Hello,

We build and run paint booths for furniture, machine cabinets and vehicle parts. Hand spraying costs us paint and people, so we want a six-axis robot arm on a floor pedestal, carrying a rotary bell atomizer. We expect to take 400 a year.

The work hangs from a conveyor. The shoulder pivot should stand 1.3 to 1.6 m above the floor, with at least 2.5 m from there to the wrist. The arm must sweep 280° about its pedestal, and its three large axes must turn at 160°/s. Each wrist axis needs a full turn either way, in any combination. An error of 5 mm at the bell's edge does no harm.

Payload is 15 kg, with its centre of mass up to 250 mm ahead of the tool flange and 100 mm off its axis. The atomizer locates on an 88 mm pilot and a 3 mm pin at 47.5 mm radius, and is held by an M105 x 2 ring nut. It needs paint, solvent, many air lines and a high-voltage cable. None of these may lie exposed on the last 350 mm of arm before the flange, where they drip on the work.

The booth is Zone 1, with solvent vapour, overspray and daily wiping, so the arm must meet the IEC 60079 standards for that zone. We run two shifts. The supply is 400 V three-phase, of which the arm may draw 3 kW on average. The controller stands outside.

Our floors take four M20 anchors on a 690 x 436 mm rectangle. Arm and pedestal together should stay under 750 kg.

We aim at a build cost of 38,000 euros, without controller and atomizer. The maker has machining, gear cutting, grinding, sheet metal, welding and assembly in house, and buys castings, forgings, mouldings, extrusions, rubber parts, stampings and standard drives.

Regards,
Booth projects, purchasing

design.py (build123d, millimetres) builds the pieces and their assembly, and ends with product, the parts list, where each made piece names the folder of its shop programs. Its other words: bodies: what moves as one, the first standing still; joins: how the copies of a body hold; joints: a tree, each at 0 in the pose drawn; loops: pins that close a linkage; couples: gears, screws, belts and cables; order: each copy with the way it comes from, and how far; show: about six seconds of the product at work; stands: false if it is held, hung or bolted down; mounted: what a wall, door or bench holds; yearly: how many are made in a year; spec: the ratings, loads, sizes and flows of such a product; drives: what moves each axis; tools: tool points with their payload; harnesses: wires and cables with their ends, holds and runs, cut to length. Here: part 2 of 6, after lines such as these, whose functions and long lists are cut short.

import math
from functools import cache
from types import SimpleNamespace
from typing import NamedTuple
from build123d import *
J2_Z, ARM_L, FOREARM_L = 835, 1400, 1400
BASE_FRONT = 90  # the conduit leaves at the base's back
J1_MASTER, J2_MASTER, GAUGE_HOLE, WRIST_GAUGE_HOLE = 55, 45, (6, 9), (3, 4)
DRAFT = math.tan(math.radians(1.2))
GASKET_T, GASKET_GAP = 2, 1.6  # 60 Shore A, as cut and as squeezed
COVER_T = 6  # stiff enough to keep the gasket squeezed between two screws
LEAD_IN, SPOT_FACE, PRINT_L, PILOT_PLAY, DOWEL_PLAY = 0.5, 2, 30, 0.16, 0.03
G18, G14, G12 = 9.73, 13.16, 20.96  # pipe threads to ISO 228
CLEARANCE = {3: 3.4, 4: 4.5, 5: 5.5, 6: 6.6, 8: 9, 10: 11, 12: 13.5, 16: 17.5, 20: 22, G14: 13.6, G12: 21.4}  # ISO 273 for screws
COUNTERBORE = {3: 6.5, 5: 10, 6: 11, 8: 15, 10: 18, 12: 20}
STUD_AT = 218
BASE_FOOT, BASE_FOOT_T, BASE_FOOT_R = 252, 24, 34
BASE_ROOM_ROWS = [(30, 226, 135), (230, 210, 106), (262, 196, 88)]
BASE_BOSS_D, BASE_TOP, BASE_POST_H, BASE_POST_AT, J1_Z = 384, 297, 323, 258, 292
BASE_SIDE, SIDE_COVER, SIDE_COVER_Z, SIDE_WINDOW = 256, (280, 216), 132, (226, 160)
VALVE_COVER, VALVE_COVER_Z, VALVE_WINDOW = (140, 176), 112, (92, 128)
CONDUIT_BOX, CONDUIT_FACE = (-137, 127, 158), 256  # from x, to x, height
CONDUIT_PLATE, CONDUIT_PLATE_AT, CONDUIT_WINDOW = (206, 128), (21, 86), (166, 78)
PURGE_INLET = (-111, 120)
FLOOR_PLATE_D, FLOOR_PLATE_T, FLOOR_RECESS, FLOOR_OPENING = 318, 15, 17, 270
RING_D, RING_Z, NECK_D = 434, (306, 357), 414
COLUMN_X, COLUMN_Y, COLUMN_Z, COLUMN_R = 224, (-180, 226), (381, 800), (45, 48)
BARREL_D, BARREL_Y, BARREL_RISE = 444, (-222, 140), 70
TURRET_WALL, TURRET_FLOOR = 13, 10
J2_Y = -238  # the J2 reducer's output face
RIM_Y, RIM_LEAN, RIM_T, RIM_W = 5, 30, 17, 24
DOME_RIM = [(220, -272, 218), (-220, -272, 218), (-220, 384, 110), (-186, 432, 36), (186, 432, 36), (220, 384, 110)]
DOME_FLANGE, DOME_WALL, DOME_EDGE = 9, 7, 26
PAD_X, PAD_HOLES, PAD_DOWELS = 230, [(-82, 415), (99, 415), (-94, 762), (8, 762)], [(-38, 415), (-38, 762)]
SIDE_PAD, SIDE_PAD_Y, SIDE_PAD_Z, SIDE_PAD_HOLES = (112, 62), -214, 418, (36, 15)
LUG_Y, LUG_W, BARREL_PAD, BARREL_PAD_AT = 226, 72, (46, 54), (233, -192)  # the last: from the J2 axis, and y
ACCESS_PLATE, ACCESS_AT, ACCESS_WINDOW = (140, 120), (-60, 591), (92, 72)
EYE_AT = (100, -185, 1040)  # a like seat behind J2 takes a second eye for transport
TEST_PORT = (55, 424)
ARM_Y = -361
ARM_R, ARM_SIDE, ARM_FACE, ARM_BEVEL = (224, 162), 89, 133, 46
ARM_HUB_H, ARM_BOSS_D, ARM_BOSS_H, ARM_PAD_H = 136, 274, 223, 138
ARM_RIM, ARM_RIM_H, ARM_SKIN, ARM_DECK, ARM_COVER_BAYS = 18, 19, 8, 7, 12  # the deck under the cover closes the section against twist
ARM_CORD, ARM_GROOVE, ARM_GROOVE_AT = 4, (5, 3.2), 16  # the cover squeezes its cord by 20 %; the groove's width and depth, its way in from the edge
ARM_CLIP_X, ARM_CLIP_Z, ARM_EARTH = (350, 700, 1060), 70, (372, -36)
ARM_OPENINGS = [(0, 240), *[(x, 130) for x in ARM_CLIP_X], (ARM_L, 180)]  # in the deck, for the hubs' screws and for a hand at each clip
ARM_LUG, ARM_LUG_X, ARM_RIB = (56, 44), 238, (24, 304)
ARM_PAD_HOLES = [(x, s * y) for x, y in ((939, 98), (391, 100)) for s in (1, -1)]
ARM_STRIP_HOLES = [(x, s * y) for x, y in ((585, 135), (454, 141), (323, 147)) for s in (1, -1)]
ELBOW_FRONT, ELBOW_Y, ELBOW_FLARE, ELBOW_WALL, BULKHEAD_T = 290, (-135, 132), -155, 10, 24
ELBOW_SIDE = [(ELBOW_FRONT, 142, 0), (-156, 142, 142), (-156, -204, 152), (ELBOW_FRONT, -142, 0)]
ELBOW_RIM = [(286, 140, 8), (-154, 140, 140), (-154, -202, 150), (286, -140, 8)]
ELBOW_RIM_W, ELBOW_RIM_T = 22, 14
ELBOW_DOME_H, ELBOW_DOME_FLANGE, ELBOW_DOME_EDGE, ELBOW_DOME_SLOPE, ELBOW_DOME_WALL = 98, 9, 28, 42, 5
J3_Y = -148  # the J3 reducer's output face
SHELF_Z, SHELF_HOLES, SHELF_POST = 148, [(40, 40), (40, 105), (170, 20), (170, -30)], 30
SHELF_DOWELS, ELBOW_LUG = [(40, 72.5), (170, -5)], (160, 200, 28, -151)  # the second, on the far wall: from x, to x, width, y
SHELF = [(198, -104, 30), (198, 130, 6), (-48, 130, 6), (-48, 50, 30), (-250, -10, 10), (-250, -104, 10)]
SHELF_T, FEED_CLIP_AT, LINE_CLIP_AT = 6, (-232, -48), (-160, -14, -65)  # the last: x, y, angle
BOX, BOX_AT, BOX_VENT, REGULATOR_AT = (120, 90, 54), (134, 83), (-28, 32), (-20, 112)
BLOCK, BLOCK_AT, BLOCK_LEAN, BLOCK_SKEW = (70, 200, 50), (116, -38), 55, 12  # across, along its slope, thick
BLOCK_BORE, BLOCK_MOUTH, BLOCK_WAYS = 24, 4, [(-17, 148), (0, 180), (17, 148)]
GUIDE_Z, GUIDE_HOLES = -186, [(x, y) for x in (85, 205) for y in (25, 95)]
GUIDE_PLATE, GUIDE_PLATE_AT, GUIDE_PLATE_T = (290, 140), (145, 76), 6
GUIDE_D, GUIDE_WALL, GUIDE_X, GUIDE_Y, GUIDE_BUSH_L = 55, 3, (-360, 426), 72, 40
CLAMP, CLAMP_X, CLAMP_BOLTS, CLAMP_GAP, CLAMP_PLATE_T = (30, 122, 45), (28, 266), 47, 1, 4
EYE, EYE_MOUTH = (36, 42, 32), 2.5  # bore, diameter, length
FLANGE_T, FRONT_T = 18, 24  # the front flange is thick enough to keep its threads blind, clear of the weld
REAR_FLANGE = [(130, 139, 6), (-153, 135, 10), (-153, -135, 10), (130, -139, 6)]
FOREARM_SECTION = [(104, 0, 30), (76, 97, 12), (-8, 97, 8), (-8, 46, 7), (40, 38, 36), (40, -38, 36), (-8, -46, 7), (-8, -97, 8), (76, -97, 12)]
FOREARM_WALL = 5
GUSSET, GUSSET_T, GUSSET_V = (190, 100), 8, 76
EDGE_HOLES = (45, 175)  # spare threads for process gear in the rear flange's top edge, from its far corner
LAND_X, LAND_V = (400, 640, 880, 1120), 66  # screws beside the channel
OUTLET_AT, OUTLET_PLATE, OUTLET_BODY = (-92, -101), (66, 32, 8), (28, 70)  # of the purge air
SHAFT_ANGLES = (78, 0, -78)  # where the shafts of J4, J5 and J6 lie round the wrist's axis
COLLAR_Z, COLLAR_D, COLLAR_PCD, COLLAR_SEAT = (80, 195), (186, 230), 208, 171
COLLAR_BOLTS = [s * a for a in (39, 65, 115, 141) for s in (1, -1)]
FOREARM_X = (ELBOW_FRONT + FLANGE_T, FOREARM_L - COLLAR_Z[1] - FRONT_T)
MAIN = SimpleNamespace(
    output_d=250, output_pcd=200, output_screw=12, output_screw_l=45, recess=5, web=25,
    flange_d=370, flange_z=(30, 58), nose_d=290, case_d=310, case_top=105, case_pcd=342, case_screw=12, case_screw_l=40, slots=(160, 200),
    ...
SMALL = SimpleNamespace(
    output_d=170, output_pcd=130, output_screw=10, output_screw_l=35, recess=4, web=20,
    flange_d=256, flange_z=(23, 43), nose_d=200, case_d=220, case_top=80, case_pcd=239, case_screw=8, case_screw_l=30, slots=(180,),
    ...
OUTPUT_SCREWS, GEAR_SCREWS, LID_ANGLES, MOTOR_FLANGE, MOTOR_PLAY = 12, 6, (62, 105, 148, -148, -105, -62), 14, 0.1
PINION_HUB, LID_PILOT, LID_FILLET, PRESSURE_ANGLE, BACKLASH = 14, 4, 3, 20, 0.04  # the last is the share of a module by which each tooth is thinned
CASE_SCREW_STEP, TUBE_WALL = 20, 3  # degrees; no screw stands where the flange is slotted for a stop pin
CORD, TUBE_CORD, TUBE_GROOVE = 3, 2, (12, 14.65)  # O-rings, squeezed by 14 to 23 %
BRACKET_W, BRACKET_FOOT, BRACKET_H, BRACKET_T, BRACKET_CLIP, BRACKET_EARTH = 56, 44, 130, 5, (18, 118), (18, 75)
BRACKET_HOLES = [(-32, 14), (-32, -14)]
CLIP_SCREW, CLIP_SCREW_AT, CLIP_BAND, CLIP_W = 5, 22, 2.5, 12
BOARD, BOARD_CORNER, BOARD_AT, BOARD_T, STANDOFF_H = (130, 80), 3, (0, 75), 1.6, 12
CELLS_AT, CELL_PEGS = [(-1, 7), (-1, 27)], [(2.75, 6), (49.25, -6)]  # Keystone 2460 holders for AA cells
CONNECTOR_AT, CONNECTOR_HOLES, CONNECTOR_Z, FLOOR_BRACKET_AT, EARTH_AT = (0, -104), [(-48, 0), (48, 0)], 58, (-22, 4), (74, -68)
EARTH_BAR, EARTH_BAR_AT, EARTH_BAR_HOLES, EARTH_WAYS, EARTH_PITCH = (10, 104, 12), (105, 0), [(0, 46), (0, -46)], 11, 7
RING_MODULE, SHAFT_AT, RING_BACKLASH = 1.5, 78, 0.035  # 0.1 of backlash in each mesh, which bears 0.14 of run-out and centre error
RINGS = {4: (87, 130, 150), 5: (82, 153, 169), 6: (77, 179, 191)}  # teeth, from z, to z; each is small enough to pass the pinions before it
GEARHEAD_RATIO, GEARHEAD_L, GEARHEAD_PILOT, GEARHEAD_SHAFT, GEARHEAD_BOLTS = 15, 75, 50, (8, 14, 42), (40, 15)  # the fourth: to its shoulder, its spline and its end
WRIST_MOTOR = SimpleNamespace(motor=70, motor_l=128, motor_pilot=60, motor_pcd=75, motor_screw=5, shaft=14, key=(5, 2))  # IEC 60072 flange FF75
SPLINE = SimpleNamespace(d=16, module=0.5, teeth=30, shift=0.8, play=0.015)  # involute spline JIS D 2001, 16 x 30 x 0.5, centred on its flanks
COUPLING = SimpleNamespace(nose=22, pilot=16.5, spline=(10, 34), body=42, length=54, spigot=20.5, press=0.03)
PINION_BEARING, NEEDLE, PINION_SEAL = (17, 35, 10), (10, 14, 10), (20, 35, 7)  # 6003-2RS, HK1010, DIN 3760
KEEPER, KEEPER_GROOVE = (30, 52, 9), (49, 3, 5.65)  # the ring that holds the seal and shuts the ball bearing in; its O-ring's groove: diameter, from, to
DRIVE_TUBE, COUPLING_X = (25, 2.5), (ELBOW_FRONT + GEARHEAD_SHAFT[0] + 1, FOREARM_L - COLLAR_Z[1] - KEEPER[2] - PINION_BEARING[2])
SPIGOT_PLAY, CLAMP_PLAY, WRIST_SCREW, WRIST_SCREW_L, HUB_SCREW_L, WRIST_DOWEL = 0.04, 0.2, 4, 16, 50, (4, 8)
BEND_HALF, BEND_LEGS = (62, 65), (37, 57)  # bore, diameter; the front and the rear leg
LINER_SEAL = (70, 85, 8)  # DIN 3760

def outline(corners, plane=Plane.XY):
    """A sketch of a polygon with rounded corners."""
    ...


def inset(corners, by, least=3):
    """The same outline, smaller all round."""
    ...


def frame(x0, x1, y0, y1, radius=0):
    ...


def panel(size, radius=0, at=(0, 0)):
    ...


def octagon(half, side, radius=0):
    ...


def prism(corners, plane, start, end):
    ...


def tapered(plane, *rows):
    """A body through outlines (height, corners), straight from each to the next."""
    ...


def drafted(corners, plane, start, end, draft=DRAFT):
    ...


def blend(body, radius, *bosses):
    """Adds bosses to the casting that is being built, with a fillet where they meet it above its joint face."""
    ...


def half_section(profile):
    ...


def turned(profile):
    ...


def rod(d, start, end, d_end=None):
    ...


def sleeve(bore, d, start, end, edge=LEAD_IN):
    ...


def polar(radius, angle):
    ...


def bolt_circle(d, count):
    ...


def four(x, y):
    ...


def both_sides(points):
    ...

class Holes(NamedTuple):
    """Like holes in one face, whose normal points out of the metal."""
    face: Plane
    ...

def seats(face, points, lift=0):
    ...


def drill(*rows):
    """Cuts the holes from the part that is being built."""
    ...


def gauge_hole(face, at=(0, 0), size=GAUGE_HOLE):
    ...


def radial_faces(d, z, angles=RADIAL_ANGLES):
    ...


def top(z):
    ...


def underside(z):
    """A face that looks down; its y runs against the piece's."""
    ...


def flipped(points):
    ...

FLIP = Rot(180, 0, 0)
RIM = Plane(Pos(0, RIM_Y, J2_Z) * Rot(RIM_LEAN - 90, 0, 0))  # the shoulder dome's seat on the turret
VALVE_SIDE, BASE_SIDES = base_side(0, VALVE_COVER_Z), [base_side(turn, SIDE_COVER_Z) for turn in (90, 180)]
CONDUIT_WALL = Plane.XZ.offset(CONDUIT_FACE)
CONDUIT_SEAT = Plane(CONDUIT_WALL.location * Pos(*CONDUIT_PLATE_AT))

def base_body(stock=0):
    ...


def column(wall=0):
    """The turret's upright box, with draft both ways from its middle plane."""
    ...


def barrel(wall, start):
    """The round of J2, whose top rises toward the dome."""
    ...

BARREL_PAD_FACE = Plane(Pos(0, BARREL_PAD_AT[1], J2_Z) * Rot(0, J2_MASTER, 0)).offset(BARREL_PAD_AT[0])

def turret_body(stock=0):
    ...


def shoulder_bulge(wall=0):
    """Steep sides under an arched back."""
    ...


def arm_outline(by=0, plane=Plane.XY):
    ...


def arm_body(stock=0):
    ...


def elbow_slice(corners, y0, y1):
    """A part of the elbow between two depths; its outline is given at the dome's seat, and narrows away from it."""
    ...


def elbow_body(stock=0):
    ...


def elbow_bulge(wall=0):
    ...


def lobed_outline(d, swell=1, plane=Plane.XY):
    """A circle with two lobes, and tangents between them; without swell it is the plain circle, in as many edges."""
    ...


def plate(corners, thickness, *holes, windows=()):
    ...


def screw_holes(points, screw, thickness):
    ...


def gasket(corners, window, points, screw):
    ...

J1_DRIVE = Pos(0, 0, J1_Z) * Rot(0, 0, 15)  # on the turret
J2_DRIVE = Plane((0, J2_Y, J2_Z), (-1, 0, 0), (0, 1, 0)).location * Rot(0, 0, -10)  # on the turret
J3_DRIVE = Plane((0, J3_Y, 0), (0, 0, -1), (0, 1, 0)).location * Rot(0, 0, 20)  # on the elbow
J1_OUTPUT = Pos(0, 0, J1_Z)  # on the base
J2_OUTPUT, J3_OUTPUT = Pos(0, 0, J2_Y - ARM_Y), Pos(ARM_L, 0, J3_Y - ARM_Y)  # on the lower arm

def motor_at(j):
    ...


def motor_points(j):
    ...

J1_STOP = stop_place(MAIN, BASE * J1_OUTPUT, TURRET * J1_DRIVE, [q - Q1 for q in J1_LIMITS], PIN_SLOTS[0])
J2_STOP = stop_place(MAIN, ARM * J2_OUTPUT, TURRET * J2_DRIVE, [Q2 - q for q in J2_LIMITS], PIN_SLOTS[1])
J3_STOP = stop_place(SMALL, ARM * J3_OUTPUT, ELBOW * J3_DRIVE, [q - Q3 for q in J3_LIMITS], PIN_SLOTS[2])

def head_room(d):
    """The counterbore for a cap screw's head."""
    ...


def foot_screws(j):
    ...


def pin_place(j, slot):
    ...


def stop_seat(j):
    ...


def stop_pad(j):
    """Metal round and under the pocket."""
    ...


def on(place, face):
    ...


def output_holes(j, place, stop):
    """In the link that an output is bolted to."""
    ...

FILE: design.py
def output_seat(j):
    return turned([(0, -j.web - 7), (j.tube[0] + 8, -j.web - 7), (j.tube[0] + 8, 0), (j.output_d + PILOT_PLAY, 0), (j.output_d + PILOT_PLAY, 20), (0, 20)])


def case_screw_z(j):
    """The heads are sunk in the reducer's flange, clear of the stops."""
    return j.flange_z[0] + j.case_screw + 1


def case_points(j):
    return [polar(j.case_pcd / 2, angle) for angle in range(0, 360, CASE_SCREW_STEP) if angle not in j.slots]


def case_holes(j, place):
    """In the link that a case is bolted to."""
    return Holes(on(place, underside(j.flange_z[1])), case_points(j), j.case_screw,
                 case_screw_z(j) + j.case_screw_l - j.flange_z[1] + 3, "tapped")


def case_seat(j):
    seat = j.flange_z[1]
    return turned([(0, 0), (j.flange_d + 2, 0), (j.flange_d + 2, seat), (j.case_d + PILOT_PLAY, seat, 1), (j.case_d + PILOT_PLAY, j.case_top), (0, j.case_top)])


def case_core(j, start):
    """Leaves stock all over that seat."""
    seat = j.flange_z[1] - 3
    return turned([(0, start), (j.flange_d - 4, start), (j.flange_d - 6, seat), (j.case_d - 6, seat), (j.case_d - 8, j.case_top), (0, j.case_top)])


def reducer_case(j):
    (z0, z1), groove, pilot = j.flange_z, j.flange_z[1] + 8, gear_case_bores(j)["gear"][1] - 0.1
    with BuildPart() as case:
        revolve(half_section([(j.output_d + 0.1, z0 - 14), (j.nose_d, z0 - 14, 2), (j.nose_d, z0), (j.flange_d, z0, 1), (j.flange_d, z1, 1), (j.case_d, z1),
                              (j.case_d, groove), (j.case_d - 5, groove), (j.case_d - 5, groove + 4), (j.case_d, groove + 4), (j.case_d, j.case_top, 1.5),
                              (pilot, j.case_top), (pilot, j.case_top + LID_PILOT, 1), (j.input_d + 0.1, j.case_top + LID_PILOT), (j.input_d + 0.1, j.case_top - 10),
                              (j.output_d + 20.1, j.case_top - 10), (j.output_d + 20.1, z0), (j.output_d + 0.1, z0)]), Axis.Z)
        drill(Holes(underside(z0), case_points(j), CLEARANCE[j.case_screw], z1 - z0, counterbore=(CAP_HEAD[j.case_screw][0] + 1, case_screw_z(j) - z0)),
              *case_threads(j))
        (length, wide, deep), screw = j.stop_foot, j.foot_screw[0]
        for place in [pin_place(j, slot) for slot in j.slots]:
            add(place * prism(inset(frame(-length / 2, length / 2, -wide / 2, wide, j.blade[1]), -PILOT_PLAY / 2, 0), Plane.XY, 0, deep), mode=Mode.SUBTRACT)
            drill(Holes(on(place, top(z1 - z0)), foot_screws(j), CLEARANCE[screw], z1 - z0, counterbore=head_room(screw)))
    return case.part


def lid_points(j):
    return [polar(j.lid_pcd / 2, a) for a in LID_ANGLES]


def case_threads(j):
    return [Holes(top(j.case_top), lid_points(j), j.lid_screw, 10, "tapped through")]


def output_threads(j):
    return [Holes(underside(0), bolt_circle(j.output_pcd, OUTPUT_SCREWS), j.output_screw, j.output_screw_l - j.web + 4, "tapped")]


def input_threads(j):
    return [Holes(top(j.input_top), bolt_circle(j.gear_pcd, GEAR_SCREWS), j.gear_screw, 12, "tapped")]


def reducer_output(j):
    """The carrier, which turns in the case on two angular-contact bearings."""
    bore, z0, inner = j.tube[1] + 0.1, j.flange_z[0] + 0.05, j.case_top - 14
    with BuildPart() as output:
        groove = [(j.output_d - 21, 0), (j.output_d - 21, 2.3), (j.output_d - 13, 2.3), (j.output_d - 13, 0)]
        revolve(half_section([(bore + 14, 0), *groove, (j.output_d, 0, 1), (j.output_d, z0), (j.output_d + 20, z0), (j.output_d + 20, j.case_top - 10.05),
                              (j.output_d + 10, j.case_top - 10.05), (j.output_d + 10, inner), (j.input_d + 12, inner), (j.input_d + 12, inner - 6),
                              (bore, inner - 6), (bore, 4), (bore + 14, 4)]), Axis.Z)
        drill(*output_threads(j))
    return output.part


def reducer_input(j):
    bore, low = j.tube[1] + 3, j.case_top - 19.95
    with BuildPart() as sun:
        revolve(half_section([(bore, low), (j.input_d + 10, low), (j.input_d + 10, j.case_top - 10.05), (j.input_d, j.case_top - 10.05), (j.input_d, j.input_top, 1),
                              (j.gear_pilot - 0.03, j.input_top), (j.gear_pilot - 0.03, j.input_top + 6, 1), (bore, j.input_top + 6)]), Axis.Z)
        drill(*input_threads(j))
    return sun.part


def half_tooth(module, teeth, radius, play, shift=0):
    """Half the angle that an involute tooth fills at this radius."""
    pressure = math.radians(PRESSURE_ANGLE)
    base, thick = module * teeth / 2 * math.cos(pressure), module * (math.pi / 2 + 2 * shift * math.tan(pressure))
    involute = lambda a: math.tan(a) - a
    return (thick - play) / (module * teeth) + involute(pressure) - involute(math.acos(min(base / radius, 1)))


def toothed_rim(module, teeth, root, tip, play, shift=0):
    """The outline of all teeth between these two radii; a tooth stands on +x."""
    start = max(root, module * teeth / 2 * math.cos(math.radians(PRESSURE_ANGLE)))
    flank = [(r, math.degrees(half_tooth(module, teeth, r, play, shift))) for r in (root, start, (start + tip) / 2, tip)]
    with BuildLine(mode=Mode.PRIVATE) as tooth:
        for sense in (1, -1):
            side = [polar(r, sense * a) for r, a in flank]
            ThreePointArc(*side[1:])
            if start > root:
                Line(*side[:2])
        Line(polar(tip, flank[-1][1]), polar(tip, -flank[-1][1]))
        Line(polar(root, flank[0][1]), polar(root, 360 / teeth - flank[0][1]))
    return Wire([Rot(0, 0, k * 360 / teeth) * edge for k in range(teeth) for edge in tooth.edges()])


def tooth_gaps(module, teeth, z, backlash=BACKLASH, shift=0):
    """What the hob takes from a blank."""
    root, tip = module * (teeth / 2 + shift - 1.25), module * (teeth / 2 + 1.1)
    return Pos(0, 0, z) * Face(Wire.make_circle(tip + module), [toothed_rim(module, teeth, root, tip, backlash * module, shift)])


def centre_gear_blank(j):
    return sleeve(j.gear_pilot, j.module * (j.teeth + 2), 0, j.face)


def centre_gear_holes(j):
    return [Holes(top(j.face), bolt_circle(j.gear_pcd, GEAR_SCREWS), CLEARANCE[j.gear_screw], j.face, counterbore=(COUNTERBORE[j.gear_screw], j.face - 10))]


def centre_gear(j):
    with BuildPart() as gear:
        revolve(half_section(centre_gear_blank(j)), Axis.Z)
        drill(*centre_gear_holes(j))
        extrude(tooth_gaps(j.module, j.teeth, 0), j.face, dir=(0, 0, 1), mode=Mode.SUBTRACT)
    return gear.part


def pinion_hub_d(j):
    return j.module * (j.pinion_teeth - 4)


def pinion_blank(j):
    tip, end = j.module * (j.pinion_teeth + 2), j.face + PINION_HUB
    return [(j.shaft, 0, LEAD_IN), (tip, 0, LEAD_IN), (tip, j.face, LEAD_IN), (pinion_hub_d(j), j.face), (pinion_hub_d(j), end, LEAD_IN), (j.shaft, end, LEAD_IN)]


def pinion_holes(j):
    return [Holes(Plane.XZ.offset(pinion_hub_d(j) / 2), [(0, j.face + PINION_HUB / 2)], 6, (pinion_hub_d(j) - j.shaft) / 2 + 1, "tapped through")]


def keyway(j):
    """To DIN 6885."""
    return frame(0, j.shaft / 2 + j.key[1] + 0.3, -j.key[0] / 2, j.key[0] / 2)


def pinion(j):
    with BuildPart() as gear:
        revolve(half_section(pinion_blank(j)), Axis.Z)
        extrude(outline(keyway(j)), j.face + PINION_HUB, dir=(0, 0, 1), mode=Mode.SUBTRACT)
        drill(*pinion_holes(j))
        extrude(tooth_gaps(j.module, j.pinion_teeth, 0), j.face, dir=(0, 0, 1), mode=Mode.SUBTRACT)
    return gear.part


def cable_tube_profile(j):
    """It runs on past the output into the link, so that the harness lies along the axis far enough for its twist."""
    (bore, d), spout = j.tube, j.tube[0] + 2 * TUBE_WALL
    end, (z0, z1) = j.case_top + j.lid_t - 1, TUBE_GROOVE
    return [(bore, -j.tube_out, 2), (spout, -j.tube_out, LEAD_IN), (spout, 0), (d + 14, 0, LEAD_IN), (d + 14, 4), (d, 4), (d, z0), (d - 3, z0), (d - 3, z1), (d, z1),
            (d, end, 1), (bore, end, 1)]


def gear_case_outline(j):
    end, half, r = motor_at(j) + j.motor / 2 + 1, j.motor / 2 + 1, j.lid_r
    return [(end, -half, 12), (end, half, 12), (r / 4, r, r), (-r, r, r - 1), (-r, -r, r - 1), (r / 4, -r, r)]


def grease_points(j):
    """New grease goes in at the first, and drives the old out at the second."""
    return [(0, side * round(0.55 * j.lid_r)) for side in (1, -1)]


def gear_case_holes(j):
    lid = top(j.lid_t)
    return [Holes(lid, lid_points(j), CLEARANCE[j.lid_screw], j.lid_t),
            Holes(lid, [(motor_at(j) + x, y) for x, y in motor_points(j)], j.motor_screw, j.lid_t - j.pocket - 7.5, "tapped"),
            Holes(lid, [(j.bracket_x + x, y) for x, y in BRACKET_HOLES], 6, 14, "tapped"),
            Holes(lid, grease_points(j), G18, j.lid_t - j.pocket, "tapped through")]


def gear_case_bores(j):
    """Centre x, diameter, from z, to z."""
    return {"gear": (0, j.module * (j.teeth + 2) + 6, 0, j.pocket), "seal": (0, j.seal[0], j.pocket, j.pocket + j.seal[1]), "tube": (0, j.tube[1] + 3, j.pocket + j.seal[1], j.lid_t),
            "pinion": (motor_at(j), j.module * (j.pinion_teeth + 2) + 3, 0, j.lid_t), "pilot": (motor_at(j), j.motor_pilot + MOTOR_PLAY, j.lid_t - 4, j.lid_t)}


def gear_case_body(j, stock=0):
    """A deck for the motor; under it a wall round the two gears, with a boss for each screw."""
    (_, gear_room, *_), (pinion_x, pinion_room, *_) = [gear_case_bores(j)[name] for name in ("gear", "pinion")]
    with BuildPart() as body:
        with BuildSketch(underside(j.pocket)) as wall:
            Circle(gear_room / 2 + j.lid_wall)
            with Locations((pinion_x, 0)):
                Circle(pinion_room / 2 + j.lid_wall)
            with Locations(lid_points(j)):
                Circle(j.lid_boss / 2)
            fillet([corner for corner in wall.vertices() if math.isclose(math.hypot(corner.X, corner.Y), gear_room / 2 + j.lid_wall, abs_tol=0.01)], 2 * LID_FILLET)
        extrude(amount=j.pocket + stock)
        draft(body.faces().filter_by(GeomType.CYLINDER), underside(j.pocket), math.degrees(math.atan(DRAFT)))
        add(drafted(inset(gear_case_outline(j), -stock * DRAFT), Plane.XY, j.lid_t + stock, j.pocket))
        fillet(body.faces().filter_by(Plane.XY).sort_by(Axis.Z)[1].inner_wires()[0].edges(), LID_FILLET)
    return body.part


def gear_case(j):
    """A casting. Centred on the reducer's pilot, it covers the centre gear and carries the motor; both joints take flange sealant"""
    with BuildPart() as case:
        add(gear_case_body(j))
        add([Pos(x, 0) * rod(d, z0, z1) for x, d, z0, z1 in gear_case_bores(j).values()], mode=Mode.SUBTRACT)
        drill(*gear_case_holes(j))
    return case.part


def make_main_centre_gear():
    return centre_gear(MAIN)


def make_elbow_centre_gear():
    return centre_gear(SMALL)


def make_main_pinion():
    return pinion(MAIN)


def make_elbow_pinion():
    return pinion(SMALL)


def make_main_gear_case():
    return gear_case(MAIN)


def make_elbow_gear_case():
    return gear_case(SMALL)


def make_main_cable_tube():
    return turned(cable_tube_profile(MAIN))


def make_elbow_cable_tube():
    return turned(cable_tube_profile(SMALL))


def motor_sockets(j):
    """The power and the encoder socket, on the motor's +y side: the plane of the mouth, and the diameter."""
    return [(Plane((0, j.motor / 2 + 6, z), (1, 0, 0), (0, 1, 0)), d) for z, d in ((j.motor_l - 52, 23 if j is MAIN else 17), (j.motor_l - 15, 12))]


def servo_case(j):
    """Flange, stator, encoder cap and sockets."""
    half, back = j.motor / 2, j.motor_l - 32
    with BuildPart() as case:
        extrude(outline(octagon(half, half * 0.9)), MOTOR_FLANGE)
        extrude(outline(octagon(half, half * 0.32, 3)), back)
        add([rod(j.motor_pilot - 0.03, -3, 0), turned([(0, back), (0.8 * j.motor, back), (0.8 * j.motor, j.motor_l, 4), (0, j.motor_l)])])
        add([mouth.location * rod(d, -half / 2, 0) for mouth, d in motor_sockets(j)])
        add([rod(j.shaft + 4.1, -3, 20), rod(0.6 * j.motor + 1, 20, back - 20)], mode=Mode.SUBTRACT)
        drill(screw_holes(motor_points(j), j.motor_screw, MOTOR_FLANGE))
    return case.part


def servo_rotor(j):
    end, shoulder = (-28, -3) if j is WRIST_MOTOR else (j.input_top - j.case_top - j.lid_t, j.input_top + j.face + PINION_HUB - j.case_top - j.lid_t)
    with BuildPart() as rotor:
        revolve(half_section([(0, end), (j.shaft - 0.02, end, 1), (j.shaft - 0.02, shoulder), (j.shaft + 4, shoulder), (j.shaft + 4, 20.05),
                              (0.6 * j.motor, 20.05), (0.6 * j.motor, j.motor_l - 52.05), (0, j.motor_l - 52.05)]), Axis.Z)
        add(prism(frame(0, j.shaft / 2 + j.key[1], 0.01 - j.key[0] / 2, j.key[0] / 2 - 0.01), Plane.XY, end + 3, shoulder - 3))
    return rotor.part


def lip_seal(bore, d, width):
    wide = (d - bore) / 4
    return turned([(bore + wide, 0), (d, 0, 0.3), (d, width), (d - wide, width), (d - wide, 0.4 * width), (bore + 2 * wide, 0.4 * width),
                   (bore + wide, 0.9 * width), (bore, 0.9 * width), (bore, 0.7 * width)])


BRACKET_THREAD = [Holes(Plane.YZ, [BRACKET_CLIP, BRACKET_EARTH], CLIP_SCREW, BRACKET_T, "tapped through")]


def make_cable_bracket():
    t = BRACKET_T
    with BuildPart() as bracket:
        extrude(outline([(0, 0, 2 * t), (0, BRACKET_H, 0), (-t, BRACKET_H, 0), (-t, t, t), (-BRACKET_FOOT, t, 0), (-BRACKET_FOOT, 0, 0)], Plane.XZ), BRACKET_W / 2, both=True)
        fillet(bracket.edges().filter_by(Axis.X).group_by(Axis.Z)[-1], 5)
        drill(screw_holes(BRACKET_HOLES, 6, t), *BRACKET_THREAD)
    return bracket.part


def clip_centre(bore):
    return -max(CLIP_SCREW_AT, bore / 2 + 8), bore / 2 + CLIP_BAND + 0.1


def cable_clip(bore):
    """P-clip: its screw stands at the origin, the bundle runs along y."""
    with BuildPart() as clip:
        with BuildSketch(Plane.XZ):
            add(outline(frame(clip_centre(bore)[0], 8, 0, CLIP_BAND)))
            with Locations(clip_centre(bore)):
                Circle(bore / 2 + CLIP_BAND)
                Circle(bore / 2, mode=Mode.SUBTRACT)
        extrude(amount=CLIP_W / 2, both=True)
        drill(screw_holes([(0, 0)], CLIP_SCREW, CLIP_BAND))
    return clip.part


# ================================================================ Base

SIDE_SCREWS = [*four(128, 96), (0, 96), (0, -96), (128, 0), (-128, 0)]
VALVE_SCREWS = [*four(58, 76), (58, 0), (-58, 0)]
CONDUIT_SCREWS = [*four(54, 52), (93, 0), (-93, 0)]
CONDUIT_PORTS = [(-67, 22), (-67, -22), (71, -8)]
VALVE_PORTS = {G12: (-22, 20), G14: (22, 35)}  # relief valve, pressure switch
FLOOR_SCREWS = bolt_circle(296, 8)
BASE_DOWELS = [Holes(top(BASE_FOOT_T + 2), four(240, 180), 8, BASE_FOOT_T + 6)]  # for dowels on a floor plate
BASE_GAUGE = gauge_hole(top(BASE_POST_H), polar(BASE_POST_AT, BASE_FRONT + J1_MASTER + 90))
BASE_HOLES = [
    Holes(top(BASE_FOOT_T + 5), four(STUD_AT, STUD_AT), 50, 5, "flat"),
    Holes(underside(0), four(STUD_AT, STUD_AT), 30, BASE_FOOT_T + 2, "tapped through"),
    Holes(underside(FLOOR_RECESS), FLOOR_SCREWS, 6, 11, "tapped"),
    *[Holes(side, SIDE_SCREWS, 6, 12, "tapped") for side in BASE_SIDES], Holes(VALVE_SIDE, VALVE_SCREWS, 6, 12, "tapped"),
    Holes(CONDUIT_SEAT, CONDUIT_SCREWS, 6, 12, "tapped"),
    Holes(CONDUIT_WALL, [PURGE_INLET], G14, 18, "tapped through"),
    *output_holes(MAIN, J1_OUTPUT, J1_STOP)]


def base_room(prints=12):
    """The core: the chamber with its windows and the opening in its floor."""
    with BuildPart() as room:
        add(tapered(Plane.XY, *[(z + 4 * (k == 0), octagon(wide, side, 30)) for k, (z, wide, side) in enumerate(BASE_ROOM_ROWS)]))
        fillet(room.faces().sort_by(Axis.Z)[0].edges() + room.faces().sort_by(Axis.Z)[-1].edges(), 8)
        add(rod(FLOOR_OPENING, -prints, 40))
        add(J1_OUTPUT * J1_STOP * stop_pad(MAIN), mode=Mode.SUBTRACT)
        add([prism(panel(VALVE_WINDOW, 16), VALVE_SIDE, -70, prints), *[prism(panel(SIDE_WINDOW, 16), side, -70, prints) for side in BASE_SIDES]])
        add(prism(frame(CONDUIT_BOX[0] + 11, CONDUIT_BOX[1] - 14, 40, CONDUIT_BOX[2] - 18, 12), CONDUIT_WALL, -70, -18))
        add(prism(panel(CONDUIT_WINDOW, 12), CONDUIT_SEAT, -30, prints))
    return room.part


def make_base():
    with BuildPart() as base:
        add(base_body())
        add([base_room(), J1_OUTPUT * output_seat(MAIN), J1_OUTPUT * J1_STOP * stop_seat(MAIN), rod(FLOOR_PLATE_D + 2, 0, FLOOR_RECESS)], mode=Mode.SUBTRACT)
        drill(*BASE_HOLES, *BASE_DOWELS, BASE_GAUGE)
    return base.part


def make_side_cover():
    return plate(panel(SIDE_COVER, 8), COVER_T, screw_holes(SIDE_SCREWS, 6, COVER_T))

def make_valve_cover():
    return plate(panel(VALVE_COVER, 8), COVER_T, screw_holes(VALVE_SCREWS, 6, COVER_T), *[screw_holes([at], d, COVER_T) for d, at in VALVE_PORTS.items()])


def make_valve_gasket():
    return gasket(panel(VALVE_COVER, 8), panel(VALVE_WINDOW, 16), VALVE_SCREWS, 6)


def make_side_gasket():
    return gasket(panel(SIDE_COVER, 8), panel(SIDE_WINDOW, 16), SIDE_SCREWS, 6)


GLAND_THREAD = 63


def make_conduit_plate():
    return plate(panel(CONDUIT_PLATE, 8), COVER_T, screw_holes(CONDUIT_SCREWS, 6, COVER_T), screw_holes(CONDUIT_PORTS, G14, COVER_T),
                 Holes(top(COVER_T), [(0, 0)], GLAND_THREAD + 0.5, COVER_T))


def make_conduit_gasket():
    return gasket(panel(CONDUIT_PLATE, 8), panel(CONDUIT_WINDOW, 12), CONDUIT_SCREWS, 6)


def moved(points, by):
    return [(x + by[0], y + by[1]) for x, y in points]


BOARD_HOLES = four(BOARD[0] / 2 - 5, BOARD[1] / 2 - 5)
FLOOR_HOLES = [Holes(underside(0), FLOOR_SCREWS, CLEARANCE[6], FLOOR_PLATE_T, countersink=2.24 * 6),
               Holes(top(FLOOR_PLATE_T), moved(BOARD_HOLES, BOARD_AT), 3, 7, "tapped"),
               Holes(top(FLOOR_PLATE_T), moved(CONNECTOR_HOLES, CONNECTOR_AT) + moved(BRACKET_HOLES, FLOOR_BRACKET_AT) + [EARTH_AT], 6, 9, "tapped"),
               Holes(top(FLOOR_PLATE_T), moved(EARTH_BAR_HOLES, EARTH_BAR_AT), 5, 9.5, "tapped")]


def disc(d, bore, thickness, *holes):
    with BuildPart() as part:
        with BuildSketch():
            Circle(d / 2)
            if bore:
                Circle(bore / 2, mode=Mode.SUBTRACT)
        extrude(amount=thickness)
        drill(*holes)
    return part.part


def make_floor_plate():
    """Closes the base from below, and carries board and connector in blind holes"""
    return disc(FLOOR_PLATE_D, 0, FLOOR_PLATE_T, *FLOOR_HOLES)


def make_floor_gasket():
    return disc(FLOOR_PLATE_D, FLOOR_OPENING + 4, GASKET_T, screw_holes(FLOOR_SCREWS, 6, GASKET_T))


CONTROLLER_NETS = [net for rail, sign in (("VIN", "+"), ("GND", "-")) for net in (rail, rail, *[f"SD{axis}{sign}" for axis in range(1, 7)], "SCREEN")]


def encoder_nets(axis):
    return ["+5V", "GND", f"SD{axis}+", f"SD{axis}-", "VBAT", "GND", "SCREEN"]


def make_junction_board():
    return plate(panel(BOARD, BOARD_CORNER), BOARD_T, Holes(top(BOARD_T), BOARD_HOLES, 3.2, BOARD_T),
                 Holes(top(BOARD_T), [peg for at in CELLS_AT for peg in moved(CELL_PEGS, at)], 2.7, BOARD_T))


# ================================================================ Turret

DOME_SCREWS = both_sides([(74, 422), (203, 355), (210, 215), (210, 70), (209, -70), (115, -228), (0, -262)])
TURRET_OPENING = inset(DOME_RIM, RIM_W)
PAD_FACES = [Plane.YZ.offset(PAD_X), Plane((-PAD_X, 0, 0), (0, 1, 0), (-1, 0, 0))]
ACCESS_SEATS = [Plane(face.location * Pos(ACCESS_AT[0], way * ACCESS_AT[1])) for face, way in zip(PAD_FACES, (1, -1))]
ACCESS_SCREWS = four(58, 48)
TEST_SEAT = Plane((TEST_PORT[0], COLUMN_Y[1] - 3, TEST_PORT[1]), (1, 0, 0), (0, 1, 0))
TURRET_HOLES = [
    case_holes(MAIN, J1_DRIVE), case_holes(MAIN, J2_DRIVE),
    Holes(RIM, DOME_SCREWS, 6, 12, "tapped"),
    *[Holes(seat, ACCESS_SCREWS, 6, 12, "tapped") for seat in ACCESS_SEATS],
    Holes(PAD_FACES[0], PAD_HOLES, 10, 11, "tapped"), Holes(PAD_FACES[1], flipped(PAD_HOLES), 10, 11, "tapped"),
    Holes(PAD_FACES[0], PAD_DOWELS, 6, 9, "reamed blind"), Holes(PAD_FACES[1], flipped(PAD_DOWELS), 6, 9, "reamed blind"),
    Holes(top(EYE_AT[2] + 20), both_sides([EYE_AT[:2]]), 38, 20, "flat"), Holes(top(EYE_AT[2]), both_sides([EYE_AT[:2]]), 16, 30, "tapped"),
    Holes(TEST_SEAT.offset(3), [(0, 0)], 20, 3, "flat"), Holes(TEST_SEAT, [(0, 0)], G18, 22, "tapped through")]
TURRET_JIG_HOLES = [gauge_hole(radial_faces(2 * LUG_Y, sum(RING_Z) / 2, [90])[0]), gauge_hole(BARREL_PAD_FACE, (0, -8)), Holes(BARREL_PAD_FACE, [(0, 7)], 6, 9, "tapped"),
                    Holes(Plane.XZ.offset(-SIDE_PAD_Y), moved(four(*SIDE_PAD_HOLES), (0, SIDE_PAD_Z)), 8, 14, "tapped")]


def turret_room(prints=12):
    """The core: one chamber for two motors, open to the dome and to both reducers."""
    flange = MAIN.case_top - 2
    with BuildPart() as room:
        add([column(TURRET_WALL), barrel(TURRET_WALL, J2_Y + flange)])
        add(J2_DRIVE * rod(BARREL_D - 20, 0, flange), mode=Mode.SUBTRACT)
        split(bisect_by=RIM.offset(-RIM_T), keep=Keep.BOTTOM)
        add(prism(TURRET_OPENING, RIM, -RIM_T, prints))
        add([drive * case_core(MAIN, 14 - prints) for drive in (J1_DRIVE, J2_DRIVE)])
    return room.part


def make_turret():
    with BuildPart() as turret:
        add(turret_body())
        add(turret_room(), mode=Mode.SUBTRACT)
        add([drive * case_seat(MAIN) for drive in (J1_DRIVE, J2_DRIVE)], mode=Mode.SUBTRACT)
        add([prism(panel(ACCESS_WINDOW, 14), seat, -22, 0) for seat in ACCESS_SEATS], mode=Mode.SUBTRACT)
        drill(*TURRET_HOLES, *TURRET_JIG_HOLES)
    return turret.part


DOME_HOLES = [Holes(underside(0), flipped(DOME_SCREWS), CLEARANCE[6], DOME_FLANGE), Holes(top(DOME_FLANGE + 3), DOME_SCREWS, 13, SPOT_FACE + 3, "flat")]


def shoulder_dome_body(stock=0):
    with BuildPart() as dome:
        add(drafted(inset(DOME_RIM, -stock * 2 * DRAFT), Plane.XY, -stock, DOME_FLANGE, 2 * DRAFT))
        blend(dome, 3, shoulder_bulge().split(top(1)))
    return dome.part


def make_shoulder_dome():
    with BuildPart() as dome:
        add(shoulder_dome_body())
        add(shoulder_bulge(DOME_WALL), mode=Mode.SUBTRACT)
        drill(*DOME_HOLES)
    return dome.part


def make_shoulder_gasket():
    return gasket(DOME_RIM, inset(DOME_RIM, RIM_W - 2), DOME_SCREWS, 6)


def make_access_plate():
    return plate(panel(ACCESS_PLATE, 10), COVER_T, screw_holes(ACCESS_SCREWS, 6, COVER_T))


def make_access_gasket():
    return gasket(panel(ACCESS_PLATE, 10), panel(ACCESS_WINDOW, 14), ACCESS_SCREWS, 6)


# ================================================================ Lower arm

def arm_cover_screws():
    r0, r1 = ARM_R[0] - ARM_RIM / 2, ARM_R[1] - ARM_RIM / 2
    side = [(ARM_L * k / ARM_COVER_BAYS, r0 + (r1 - r0) * k / ARM_COVER_BAYS) for k in range(ARM_COVER_BAYS + 1)]
    side += [polar(r0, 120), polar(r0, 150), *moved([polar(r1, 45)], (ARM_L, 0))]
    return [*side, *flipped(side)[::-1], (-r0, 0), (ARM_L + r1, 0)]


ARM_CLIPS = [(x, CLIP_SCREW_AT) for x in ARM_CLIP_X]
ARM_BOSSES = [*ARM_CLIPS, ARM_EARTH]
ARM_HOLES = [
    Holes(underside(0), arm_cover_screws(), 6, 13, "tapped"),
    Holes(underside(ARM_CLIP_Z - 3), flipped(ARM_BOSSES), 25, 3, "flat"), Holes(underside(ARM_CLIP_Z), flipped(ARM_BOSSES), CLIP_SCREW, 10, "tapped"),
    Holes(top(ARM_PAD_H), ARM_PAD_HOLES, 12, 18, "tapped"), Holes(top(ARM_PAD_H), ARM_STRIP_HOLES, 6, 7, "tapped"),
    *output_holes(MAIN, J2_OUTPUT, J2_STOP), *output_holes(SMALL, J3_OUTPUT, J3_STOP)]
ARM_HUBS = [(MAIN, J2_OUTPUT, ARM_HUB_H, J2_STOP), (SMALL, J3_OUTPUT, ARM_BOSS_H, J3_STOP)]
ARM_GAUGES = [gauge_hole(top(ARM_HUB_H), (ARM_LUG_X + 12, 0)), *[gauge_hole(on(Pos(ARM_L, 0), face)) for face in radial_faces(ARM_RIB[1] + 1, ARM_BOSS_H - 12, (90, 270))]]


def arm_room(prints=1):
    """The core of the closed box, with its openings, clip bosses and the two hubs' webs"""
    floor, web = ARM_FACE - ARM_SKIN, J2_Y - ARM_Y - MAIN.web - 3
    rows = [(ARM_DECK, ARM_RIM + 4), (ARM_RIM_H, ARM_RIM), (ARM_RIM_H + 12, ARM_SKIN + 1), (ARM_SIDE - 3, ARM_SKIN + 2), (floor, ARM_BEVEL + 4)]
    with BuildPart() as room:
        loft([arm_outline(by, top(z)) for z, by in rows], ruled=True)
        add([Pos(x, 0) * rod(d, -prints, ARM_DECK + 1) for x, d in ARM_OPENINGS])
        add(Pos(ARM_L, 0) * rod(ARM_BOSS_D - 22, ARM_SIDE - 1, J3_Y - ARM_Y - SMALL.web - 3, ARM_BOSS_D - 30))
        add(rod(MAIN.output_d + 10, web, floor + 1, MAIN.flange_d + 70), mode=Mode.SUBTRACT)
        add([Pos(x, y) * rod(22, ARM_CLIP_Z - 3, floor + 1, 27) for x, y in ARM_BOSSES], mode=Mode.SUBTRACT)
        add([place * stop * stop_pad(j) for j, place, _, stop in ARM_HUBS], mode=Mode.SUBTRACT)
        add([Pos(x, y) * rod(24, floor - 16, floor + 1, 32) for x, y in ARM_PAD_HOLES + ARM_GAUGES[0].at], mode=Mode.SUBTRACT)
    return room.part


def make_lower_arm():
    with BuildPart() as arm:
        add(arm_body())
        add(arm_room(), mode=Mode.SUBTRACT)
        for j, place, _, stop in ARM_HUBS:
            add([place * output_seat(j), place * rod(j.flange_d + 4, j.recess, 20)], mode=Mode.SUBTRACT)
            add(place * stop * stop_seat(j), mode=Mode.SUBTRACT)
        with BuildSketch():
            add(arm_outline(ARM_GROOVE_AT - ARM_GROOVE[0] / 2))
            add(arm_outline(ARM_GROOVE_AT + ARM_GROOVE[0] / 2), mode=Mode.SUBTRACT)
        extrude(amount=ARM_GROOVE[1], dir=(0, 0, 1), mode=Mode.SUBTRACT)
        drill(*ARM_HOLES, *ARM_GAUGES)
    return arm.part


def make_arm_cover():
    """Seals the openings in the arm's far side, and carries no load."""
    with BuildPart() as cover:
        extrude(arm_outline(), COVER_T, dir=(0, 0, 1))
        drill(screw_holes(arm_cover_screws(), 6, COVER_T))
    return cover.part


def arm_cord():
    """An endless round cord, as it lies in its groove."""
    way_round = arm_outline(ARM_GROOVE_AT, top(ARM_GROOVE[1] - ARM_CORD / 2)).wire()
    with BuildPart() as cord:
        with BuildSketch(Plane(way_round @ 0, z_dir=way_round % 0)):
            Circle(ARM_CORD / 2)
        sweep(path=way_round)
    return cord.part


# ================================================================ Elbow

ELBOW_SCREWS = [(274, 128), (165, 130), (55, 130), (-60, 121), (-136, 45), (-137, -78), (-55, -165), (60, -162), (165, -147), (274, -130), (274, 0)]
FOREARM_SCREWS = [(u, s * v) for s in (1, -1) for u, v in ((112, 124), (40, 127), (-50, 124), (-134, 118), (-134, 45))]
FOREARM_DOWELS, FOREARM_DOWEL = [(112, 90), (-134, -82)], (8, 24)
BULKHEAD_WINDOW = [(119, 50, 10), (76, 50, 6), (76, 117, 10), (-32, 117, 10), (-32, -117, 10), (76, -117, 10), (76, -50, 6), (119, -50, 10)]
BULKHEAD = Plane.YZ.offset(ELBOW_FRONT)
ELBOW_RIM_FACE = Plane((0, ELBOW_Y[1], 0), (1, 0, 0), (0, 1, 0))
ELBOW_HOLES = [
    case_holes(SMALL, J3_DRIVE),
    Holes(ELBOW_RIM_FACE, flipped(ELBOW_SCREWS), 5, 8.5, "tapped"),
    Holes(BULKHEAD, FOREARM_SCREWS, 8, 17.5, "tapped"), Holes(BULKHEAD, FOREARM_DOWELS, FOREARM_DOWEL[0], FOREARM_DOWEL[1] / 2 + 1, "reamed blind"),
    Holes(BULKHEAD, [OUTLET_AT], OUTLET_BODY[0] + 2, BULKHEAD_T + 7, "flat"),
    Holes(underside(GUIDE_Z), flipped(GUIDE_HOLES), 8, 16, "tapped")]
ELBOW_JIG_HOLES = [gauge_hole(Plane((ELBOW_SIDE[1][0] + 5, ELBOW_Y[0] + 12, 0), (0, 1, 0), (-1, 0, 0))),
                   Holes(top(SHELF_Z), SHELF_HOLES, 6, 11, "tapped"), Holes(top(SHELF_Z), SHELF_DOWELS, 4, 8, "reamed blind", point=0.3)]


def elbow_room(prints=12):
    """The core: the chamber of four motors"""
    inner = [(min(x, ELBOW_FRONT - BULKHEAD_T), z, r or 8) for x, z, r in inset(ELBOW_SIDE, ELBOW_WALL)]
    with BuildPart() as room:
        add(elbow_slice(inner, ELBOW_Y[0] + 12, ELBOW_Y[1] - ELBOW_RIM_T))
        add(J3_DRIVE * rod(SMALL.flange_d + 40, 0, SMALL.case_top - 2, SMALL.flange_d + 14), mode=Mode.SUBTRACT)
        add(prism(inset(ELBOW_RIM, ELBOW_RIM_W, 10), Plane.XZ, ELBOW_RIM_T - ELBOW_Y[1], -ELBOW_Y[1] - prints))
        add(J3_DRIVE * case_core(SMALL, 13 - prints))
    return room.part


def make_elbow_housing():
    with BuildPart() as housing:
        add(elbow_body())
        extrude(outline(BULKHEAD_WINDOW, BULKHEAD), BULKHEAD_T + 7, dir=(-1, 0, 0), mode=Mode.SUBTRACT)
        add(elbow_room(), mode=Mode.SUBTRACT)
        add(J3_DRIVE * case_seat(SMALL), mode=Mode.SUBTRACT)
        drill(*ELBOW_HOLES, *ELBOW_JIG_HOLES)
    return housing.part


ELBOW_DOME_HOLES = [Holes(top(0), ELBOW_SCREWS, CLEARANCE[5], ELBOW_DOME_FLANGE), Holes(underside(-ELBOW_DOME_FLANGE - 3), flipped(ELBOW_SCREWS), 12, SPOT_FACE + 3, "flat")]


def elbow_dome_body(stock=0):
    with BuildPart() as dome:
        add(drafted(inset(ELBOW_RIM, -stock * 2 * DRAFT), Plane.XY, stock, -ELBOW_DOME_FLANGE, 2 * DRAFT))
        blend(dome, 3, elbow_bulge().split(underside(-1)))
    return dome.part


def make_elbow_dome():
    with BuildPart() as dome:
        add(elbow_dome_body())
        add(elbow_bulge(ELBOW_DOME_WALL), mode=Mode.SUBTRACT)
        drill(*ELBOW_DOME_HOLES)
    return dome.part


def make_elbow_gasket():
    return gasket(ELBOW_RIM, inset(ELBOW_RIM, ELBOW_RIM_W - 2, 10), ELBOW_SCREWS, 5)


BLOCK_SCREWS, BOX_SCREWS = both_sides([(18, 0)]), both_sides([(47, 0)])
BLOCK_OUTLINE = frame(-BLOCK[0] / 2, BLOCK[0] / 2, -BLOCK[0], BLOCK[1], 32)
BLOCK_FOOT = Plane(Rot(90 + BLOCK_LEAN, 0, 0))
BLOCK_ON_SHELF = Pos(*BLOCK_AT) * Rot(0, 0, 90 + BLOCK_SKEW) * FLIP
BLOCK_HOLES = [Holes(BLOCK_FOOT, BLOCK_SCREWS, 6, 12, "tapped")]
SHELF_THREAD = [Holes(top(SHELF_T), [FEED_CLIP_AT, LINE_CLIP_AT[:2]], CLIP_SCREW, SHELF_T, "tapped through")]


def make_tube_block():
    """A fairlead that leans back on the shelf: the air hoses turn and slide in its bell-mouthed bores, which lift them over the elbow."""
    with BuildPart() as block:
        with BuildSketch():
            add(outline(BLOCK_OUTLINE))
            with Locations(BLOCK_WAYS):
                Circle(BLOCK_BORE / 2, mode=Mode.SUBTRACT)
        extrude(amount=BLOCK[2] / 2, both=True)
        fillet(block.edges().filter_by(GeomType.CIRCLE).group_by(SortBy.RADIUS)[0], BLOCK_MOUTH)
        split(bisect_by=BLOCK_FOOT, keep=Keep.BOTTOM)
        drill(*BLOCK_HOLES)
    return block.part


HOSE_EYE = [(EYE[0], -EYE[2] / 2), (EYE[1], -EYE[2] / 2, 0.3), (EYE[1], EYE[2] / 2, 0.3), (EYE[0], EYE[2] / 2)]


def make_hose_eye():
    """A loop clamp holds it on the forearm; the air hoses turn and slide in it."""
    with BuildPart() as eye:
        revolve(half_section(HOSE_EYE), Axis.Z)
        fillet(eye.edges().filter_by(GeomType.CIRCLE).group_by(SortBy.RADIUS)[0], EYE_MOUTH)
    return eye.part


def make_shelf():
    block_screws = [tuple(seat.position)[:2] for seat in seats(Plane(BLOCK_ON_SHELF), BLOCK_SCREWS)]
    return plate(SHELF, SHELF_T, screw_holes(SHELF_HOLES + block_screws + moved(BOX_SCREWS, BOX_AT) + [REGULATOR_AT], 6, SHELF_T),
                 screw_holes(moved([BOX_VENT], BOX_AT), 20, SHELF_T), *SHELF_THREAD)


def guide_bolts():
    return [(x, GUIDE_Y + s * CLAMP_BOLTS) for x in CLAMP_X for s in (1, -1)]


GUIDE_THREADS = [Holes(top(GUIDE_PLATE_T), guide_bolts(), 6, GUIDE_PLATE_T, "tapped through")]


def make_guide_plate():
    return plate(panel(GUIDE_PLATE, 5, GUIDE_PLATE_AT), GUIDE_PLATE_T, screw_holes(GUIDE_HOLES, 8, GUIDE_PLATE_T), *GUIDE_THREADS)


def make_guide_tube():
    return disc(GUIDE_D, GUIDE_D - 2 * GUIDE_WALL, GUIDE_X[1] - GUIDE_X[0])


# ================================================================ Forearm

SHAFTS = [polar(SHAFT_AT, a) for a in SHAFT_ANGLES]
GEARHEAD_HOLES, GEARHEAD_TURNS = four(*GEARHEAD_BOLTS), (0, 90, 0)
GEARHEAD_POINTS = [(u + (y if turn else x), v + (x if turn else y)) for (u, v), turn in zip(SHAFTS, GEARHEAD_TURNS) for x, y in GEARHEAD_HOLES]
OUTLET_SCREWS, SHAFT_WAY = four(26, 10), 30
REAR_FLANGE_HOLES = [Holes(top(FLANGE_T), FOREARM_SCREWS, CLEARANCE[8], FLANGE_T, counterbore=(COUNTERBORE[8], 8)),
                     Holes(top(FLANGE_T), [OUTLET_AT], OUTLET_BODY[0], FLANGE_T + 1, "flat"), Holes(top(FLANGE_T), moved(OUTLET_SCREWS, OUTLET_AT), 4, 10, "tapped"),
                     Holes(underside(0), flipped(GEARHEAD_POINTS), 5, 12, "tapped"), Holes(underside(0), flipped(FOREARM_DOWELS), FOREARM_DOWEL[0] + DOWEL_PLAY, FOREARM_DOWEL[1] / 2 + 1, "reamed blind")]
REAR_EDGE = Plane((*REAR_FLANGE[1][:2], FLANGE_T / 2), z_dir=(REAR_FLANGE[1][1] - REAR_FLANGE[0][1], REAR_FLANGE[0][0] - REAR_FLANGE[1][0], 0), x_dir=(0, 0, 1))
REAR_EDGE_HOLES = [Holes(REAR_EDGE, [(0, along) for along in EDGE_HOLES], 8, 14, "tapped")]
LINER, LINER_COLLAR, LINER_FLANGE, LINER_PLAY, LINER_SCREWS = BEND_HALF, (76, 2), (98, 3), 0.4, bolt_circle(87, 3)
LINER_MOUTH_D, LINER_MOUTH_R, LINER_START = 73, 5, -8
LINER_SEAT_Z = FRONT_T - LINER_FLANGE[1]
LINER_COLLAR_Z = LINER_SEAT_Z - LINER_COLLAR[1]
LINER_SEATS = [(LINER_MOUTH_D + LINER_PLAY, FRONT_T), (LINER_COLLAR[0] + LINER_PLAY, FRONT_T - LINER_COLLAR_Z), (LINER_FLANGE[0], LINER_FLANGE[1])]  # diameter, depth
SHAFT_SEATS = [(SHAFT_WAY, FRONT_T), (PINION_BEARING[1], KEEPER[2] + PINION_BEARING[2]), KEEPER[1:]]
COLLAR_DOWELS, COLLAR_DOWEL = [polar(COLLAR_PCD / 2 - 4, a) for a in (22, 180)], (6, 24)
FRONT_FLANGE_HOLES = [Holes(top(FRONT_T), [polar(COLLAR_PCD / 2, a) for a in COLLAR_BOLTS], 8, 18, "tapped"), Holes(top(LINER_SEAT_Z), LINER_SCREWS, 5, 8.5, "tapped"),
                      Holes(top(FRONT_T), COLLAR_DOWELS, COLLAR_DOWEL[0], COLLAR_DOWEL[1] / 2 + 1, "reamed blind")]
LINER_END, TRACK_END = FRONT_T + COLLAR_Z[1] - BEND_LEGS[1] - 1.5, FRONT_T + 11
HOSE_LINER = [(LINER[0], LINER_START), (LINER_MOUTH_D, LINER_START, 0.3), (LINER_MOUTH_D, LINER_COLLAR_Z), (LINER_COLLAR[0], LINER_COLLAR_Z), (LINER_COLLAR[0], LINER_SEAT_Z),
              (LINER[1], LINER_SEAT_Z), (LINER[1], LINER_END, 0.3), (LINER[0], LINER_END, LEAD_IN)]
LINER_SLEEVE = [(LINER[1] + LINER_PLAY, LINER_SEAT_Z, LEAD_IN), (LINER_FLANGE[0] - SPIGOT_PLAY, LINER_SEAT_Z, LEAD_IN), (LINER_FLANGE[0] - SPIGOT_PLAY, FRONT_T),
                (LINER_SEAL[0], FRONT_T), (LINER_SEAL[0], TRACK_END - 3), (LINER_SEAL[0] - 2.5, TRACK_END), (LINER[1] + LINER_PLAY, TRACK_END)]
LINER_SLEEVE_HOLES = [Holes(top(FRONT_T), LINER_SCREWS, CLEARANCE[5], LINER_FLANGE[1])]
HOSE_CLIPS_AT = [(600, 22, -90), (895, 52, 78)]  # along the forearm's top, across it, angle
LANDS, LAND_SCREWS = Plane((FOREARM_SECTION[2][0], 0, -FOREARM_X[0]), (0, 0, 1), (-1, 0, 0)), [(x, s * LAND_V) for x in LAND_X for s in (1, -1)]
FOREARM_HOLES = [Holes(Plane((0, FOREARM_SECTION[1][1], -FOREARM_X[0]), (0, 0, 1), (0, 1, 0)), [at[:2] for at in HOSE_CLIPS_AT], CLIP_SCREW, FOREARM_WALL, "tapped through"),
                 Holes(LANDS, LAND_SCREWS, CLIP_SCREW, FOREARM_WALL, "tapped through")]


def make_forearm_tube():
    """Extrusion: the shafts run in its closed part, the hoses in the channel on its far side."""
    with BuildPart() as tube:
        with BuildSketch():
            add(outline(FOREARM_SECTION))
            add(outline(inset(FOREARM_SECTION, FOREARM_WALL)), mode=Mode.SUBTRACT)
        extrude(amount=FOREARM_X[1] - FOREARM_X[0], dir=(0, 0, 1))
        drill(*FOREARM_HOLES)
    return tube.part


def make_rear_flange():
    with BuildPart() as flange:
        extrude(outline(REAR_FLANGE), FLANGE_T, dir=(0, 0, 1))
        add([Pos(u, v) * rod(d, 0, deep) for u, v in SHAFTS for d, deep in ((GEARHEAD_PILOT, 6), (SHAFT_WAY, FLANGE_T))], mode=Mode.SUBTRACT)
        drill(*REAR_FLANGE_HOLES, *REAR_EDGE_HOLES)
    return flange.part


def make_front_flange():
    with BuildPart() as flange:
        extrude(lobed_outline(COLLAR_D[1]), FRONT_T, dir=(0, 0, 1))
        add([rod(d, FRONT_T - deep, FRONT_T) for d, deep in LINER_SEATS], mode=Mode.SUBTRACT)
        add([Pos(at) * rod(d, FRONT_T - deep, FRONT_T) for at in SHAFTS for d, deep in SHAFT_SEATS], mode=Mode.SUBTRACT)
        mouths = flange.edges().filter_by(GeomType.CIRCLE).group_by(Axis.Z)[-1]
        chamfer([edge for edge in mouths if abs(edge.radius - KEEPER[1] / 2) < 0.1], 2 * LEAD_IN)
        drill(*FRONT_FLANGE_HOLES)
    return flange.part


def make_gusset():
    return plate([(0, 8, 0), (8, 0, 0), (GUSSET[0], 0, 0), (GUSSET[0], 8, 0), (8, GUSSET[1], 0), (0, GUSSET[1], 0)], GUSSET_T)


SPLINE_TIP, SPLINE_BORE, SPLINE_NECK = SPLINE.d - 0.2 * SPLINE.module, SPLINE.d - 2 * SPLINE.module, 14
SHAFT_COUPLING = [(COUPLING.pilot, 0, 1), (COUPLING.nose, 0), (DRIVE_TUBE[0], 4), (DRIVE_TUBE[0], COUPLING.body, 1.5), (COUPLING.spigot - SPIGOT_PLAY, COUPLING.body),
                  (COUPLING.spigot - SPIGOT_PLAY, COUPLING.length, LEAD_IN), (COUPLING.pilot, COUPLING.length), (COUPLING.pilot, COUPLING.spline[1] + 1),
                  (SPLINE_BORE, COUPLING.spline[1]), (SPLINE_BORE, COUPLING.spline[0]), (COUPLING.pilot, COUPLING.spline[0] - 1)]
DRIVE_TUBE_L = COUPLING_X[1] - COUPLING_X[0] - 2 * COUPLING.body
DRIVE_SHAFT_HOLES = [Holes(face, [(0, 0)], COUPLING.spigot, COUPLING.length - COUPLING.body + 2, "reamed blind", point=0.3) for face in (underside(0), top(DRIVE_TUBE_L))]

def spline_gaps(z):
    """The hob cuts a shaft's roots deeper than the standard asks"""
    return tooth_gaps(SPLINE.module, SPLINE.teeth, z, SPLINE.play / SPLINE.module, SPLINE.shift)


def spline_broach():
    return toothed_rim(SPLINE.module, SPLINE.teeth, SPLINE_BORE / 2 - 0.1, SPLINE.d / 2, 0, SPLINE.shift)


def make_shaft_coupling():
    """One is welded into each end of a drive shaft. The front one is pressed onto a pinion shaft, up to its bearing; the rear one slides,
    greased, on the gearhead's spline as the forearm warms"""
    with BuildPart() as coupling:
        revolve(half_section(SHAFT_COUPLING), Axis.Z)
        extrude(Face(spline_broach()), COUPLING.length, dir=(0, 0, 1), mode=Mode.SUBTRACT)
    return coupling.part


def make_drive_shaft():
    """Its reamed ends centre the couplings. Once welded, it is straightened on their splines to 0.1 of run-out"""
    d, wall = DRIVE_TUBE
    return disc(d, d - 2 * wall, DRIVE_TUBE_L, *DRIVE_SHAFT_HOLES)


def pinion_teeth(axis):
    return round(2 * SHAFT_AT / RING_MODULE) - RINGS[axis][0]


def wrist_ratio(axis):
    return RINGS[axis][0] / pinion_teeth(axis)


def tip_d(teeth):
    return RING_MODULE * (teeth + 2)


def pinion_span(axis):
    return RINGS[axis][1] - 0.5, RINGS[axis][2] + 0.5


def pinion_floor(axis):
    """Of its room in the collar, where its needle bearing begins."""
    return RINGS[axis][1] - 3


PINION_SEAT = (COLLAR_Z[1] + KEEPER[2], COLLAR_Z[1] + KEEPER[2] + PINION_BEARING[2])
PINION_PILOT, PINION_SPLINE = (PINION_SEAT[1] - CLAMP_PLAY, PINION_SEAT[1] + 8), (PINION_SEAT[1] + 15, PINION_SEAT[1] + COUPLING.spline[1])
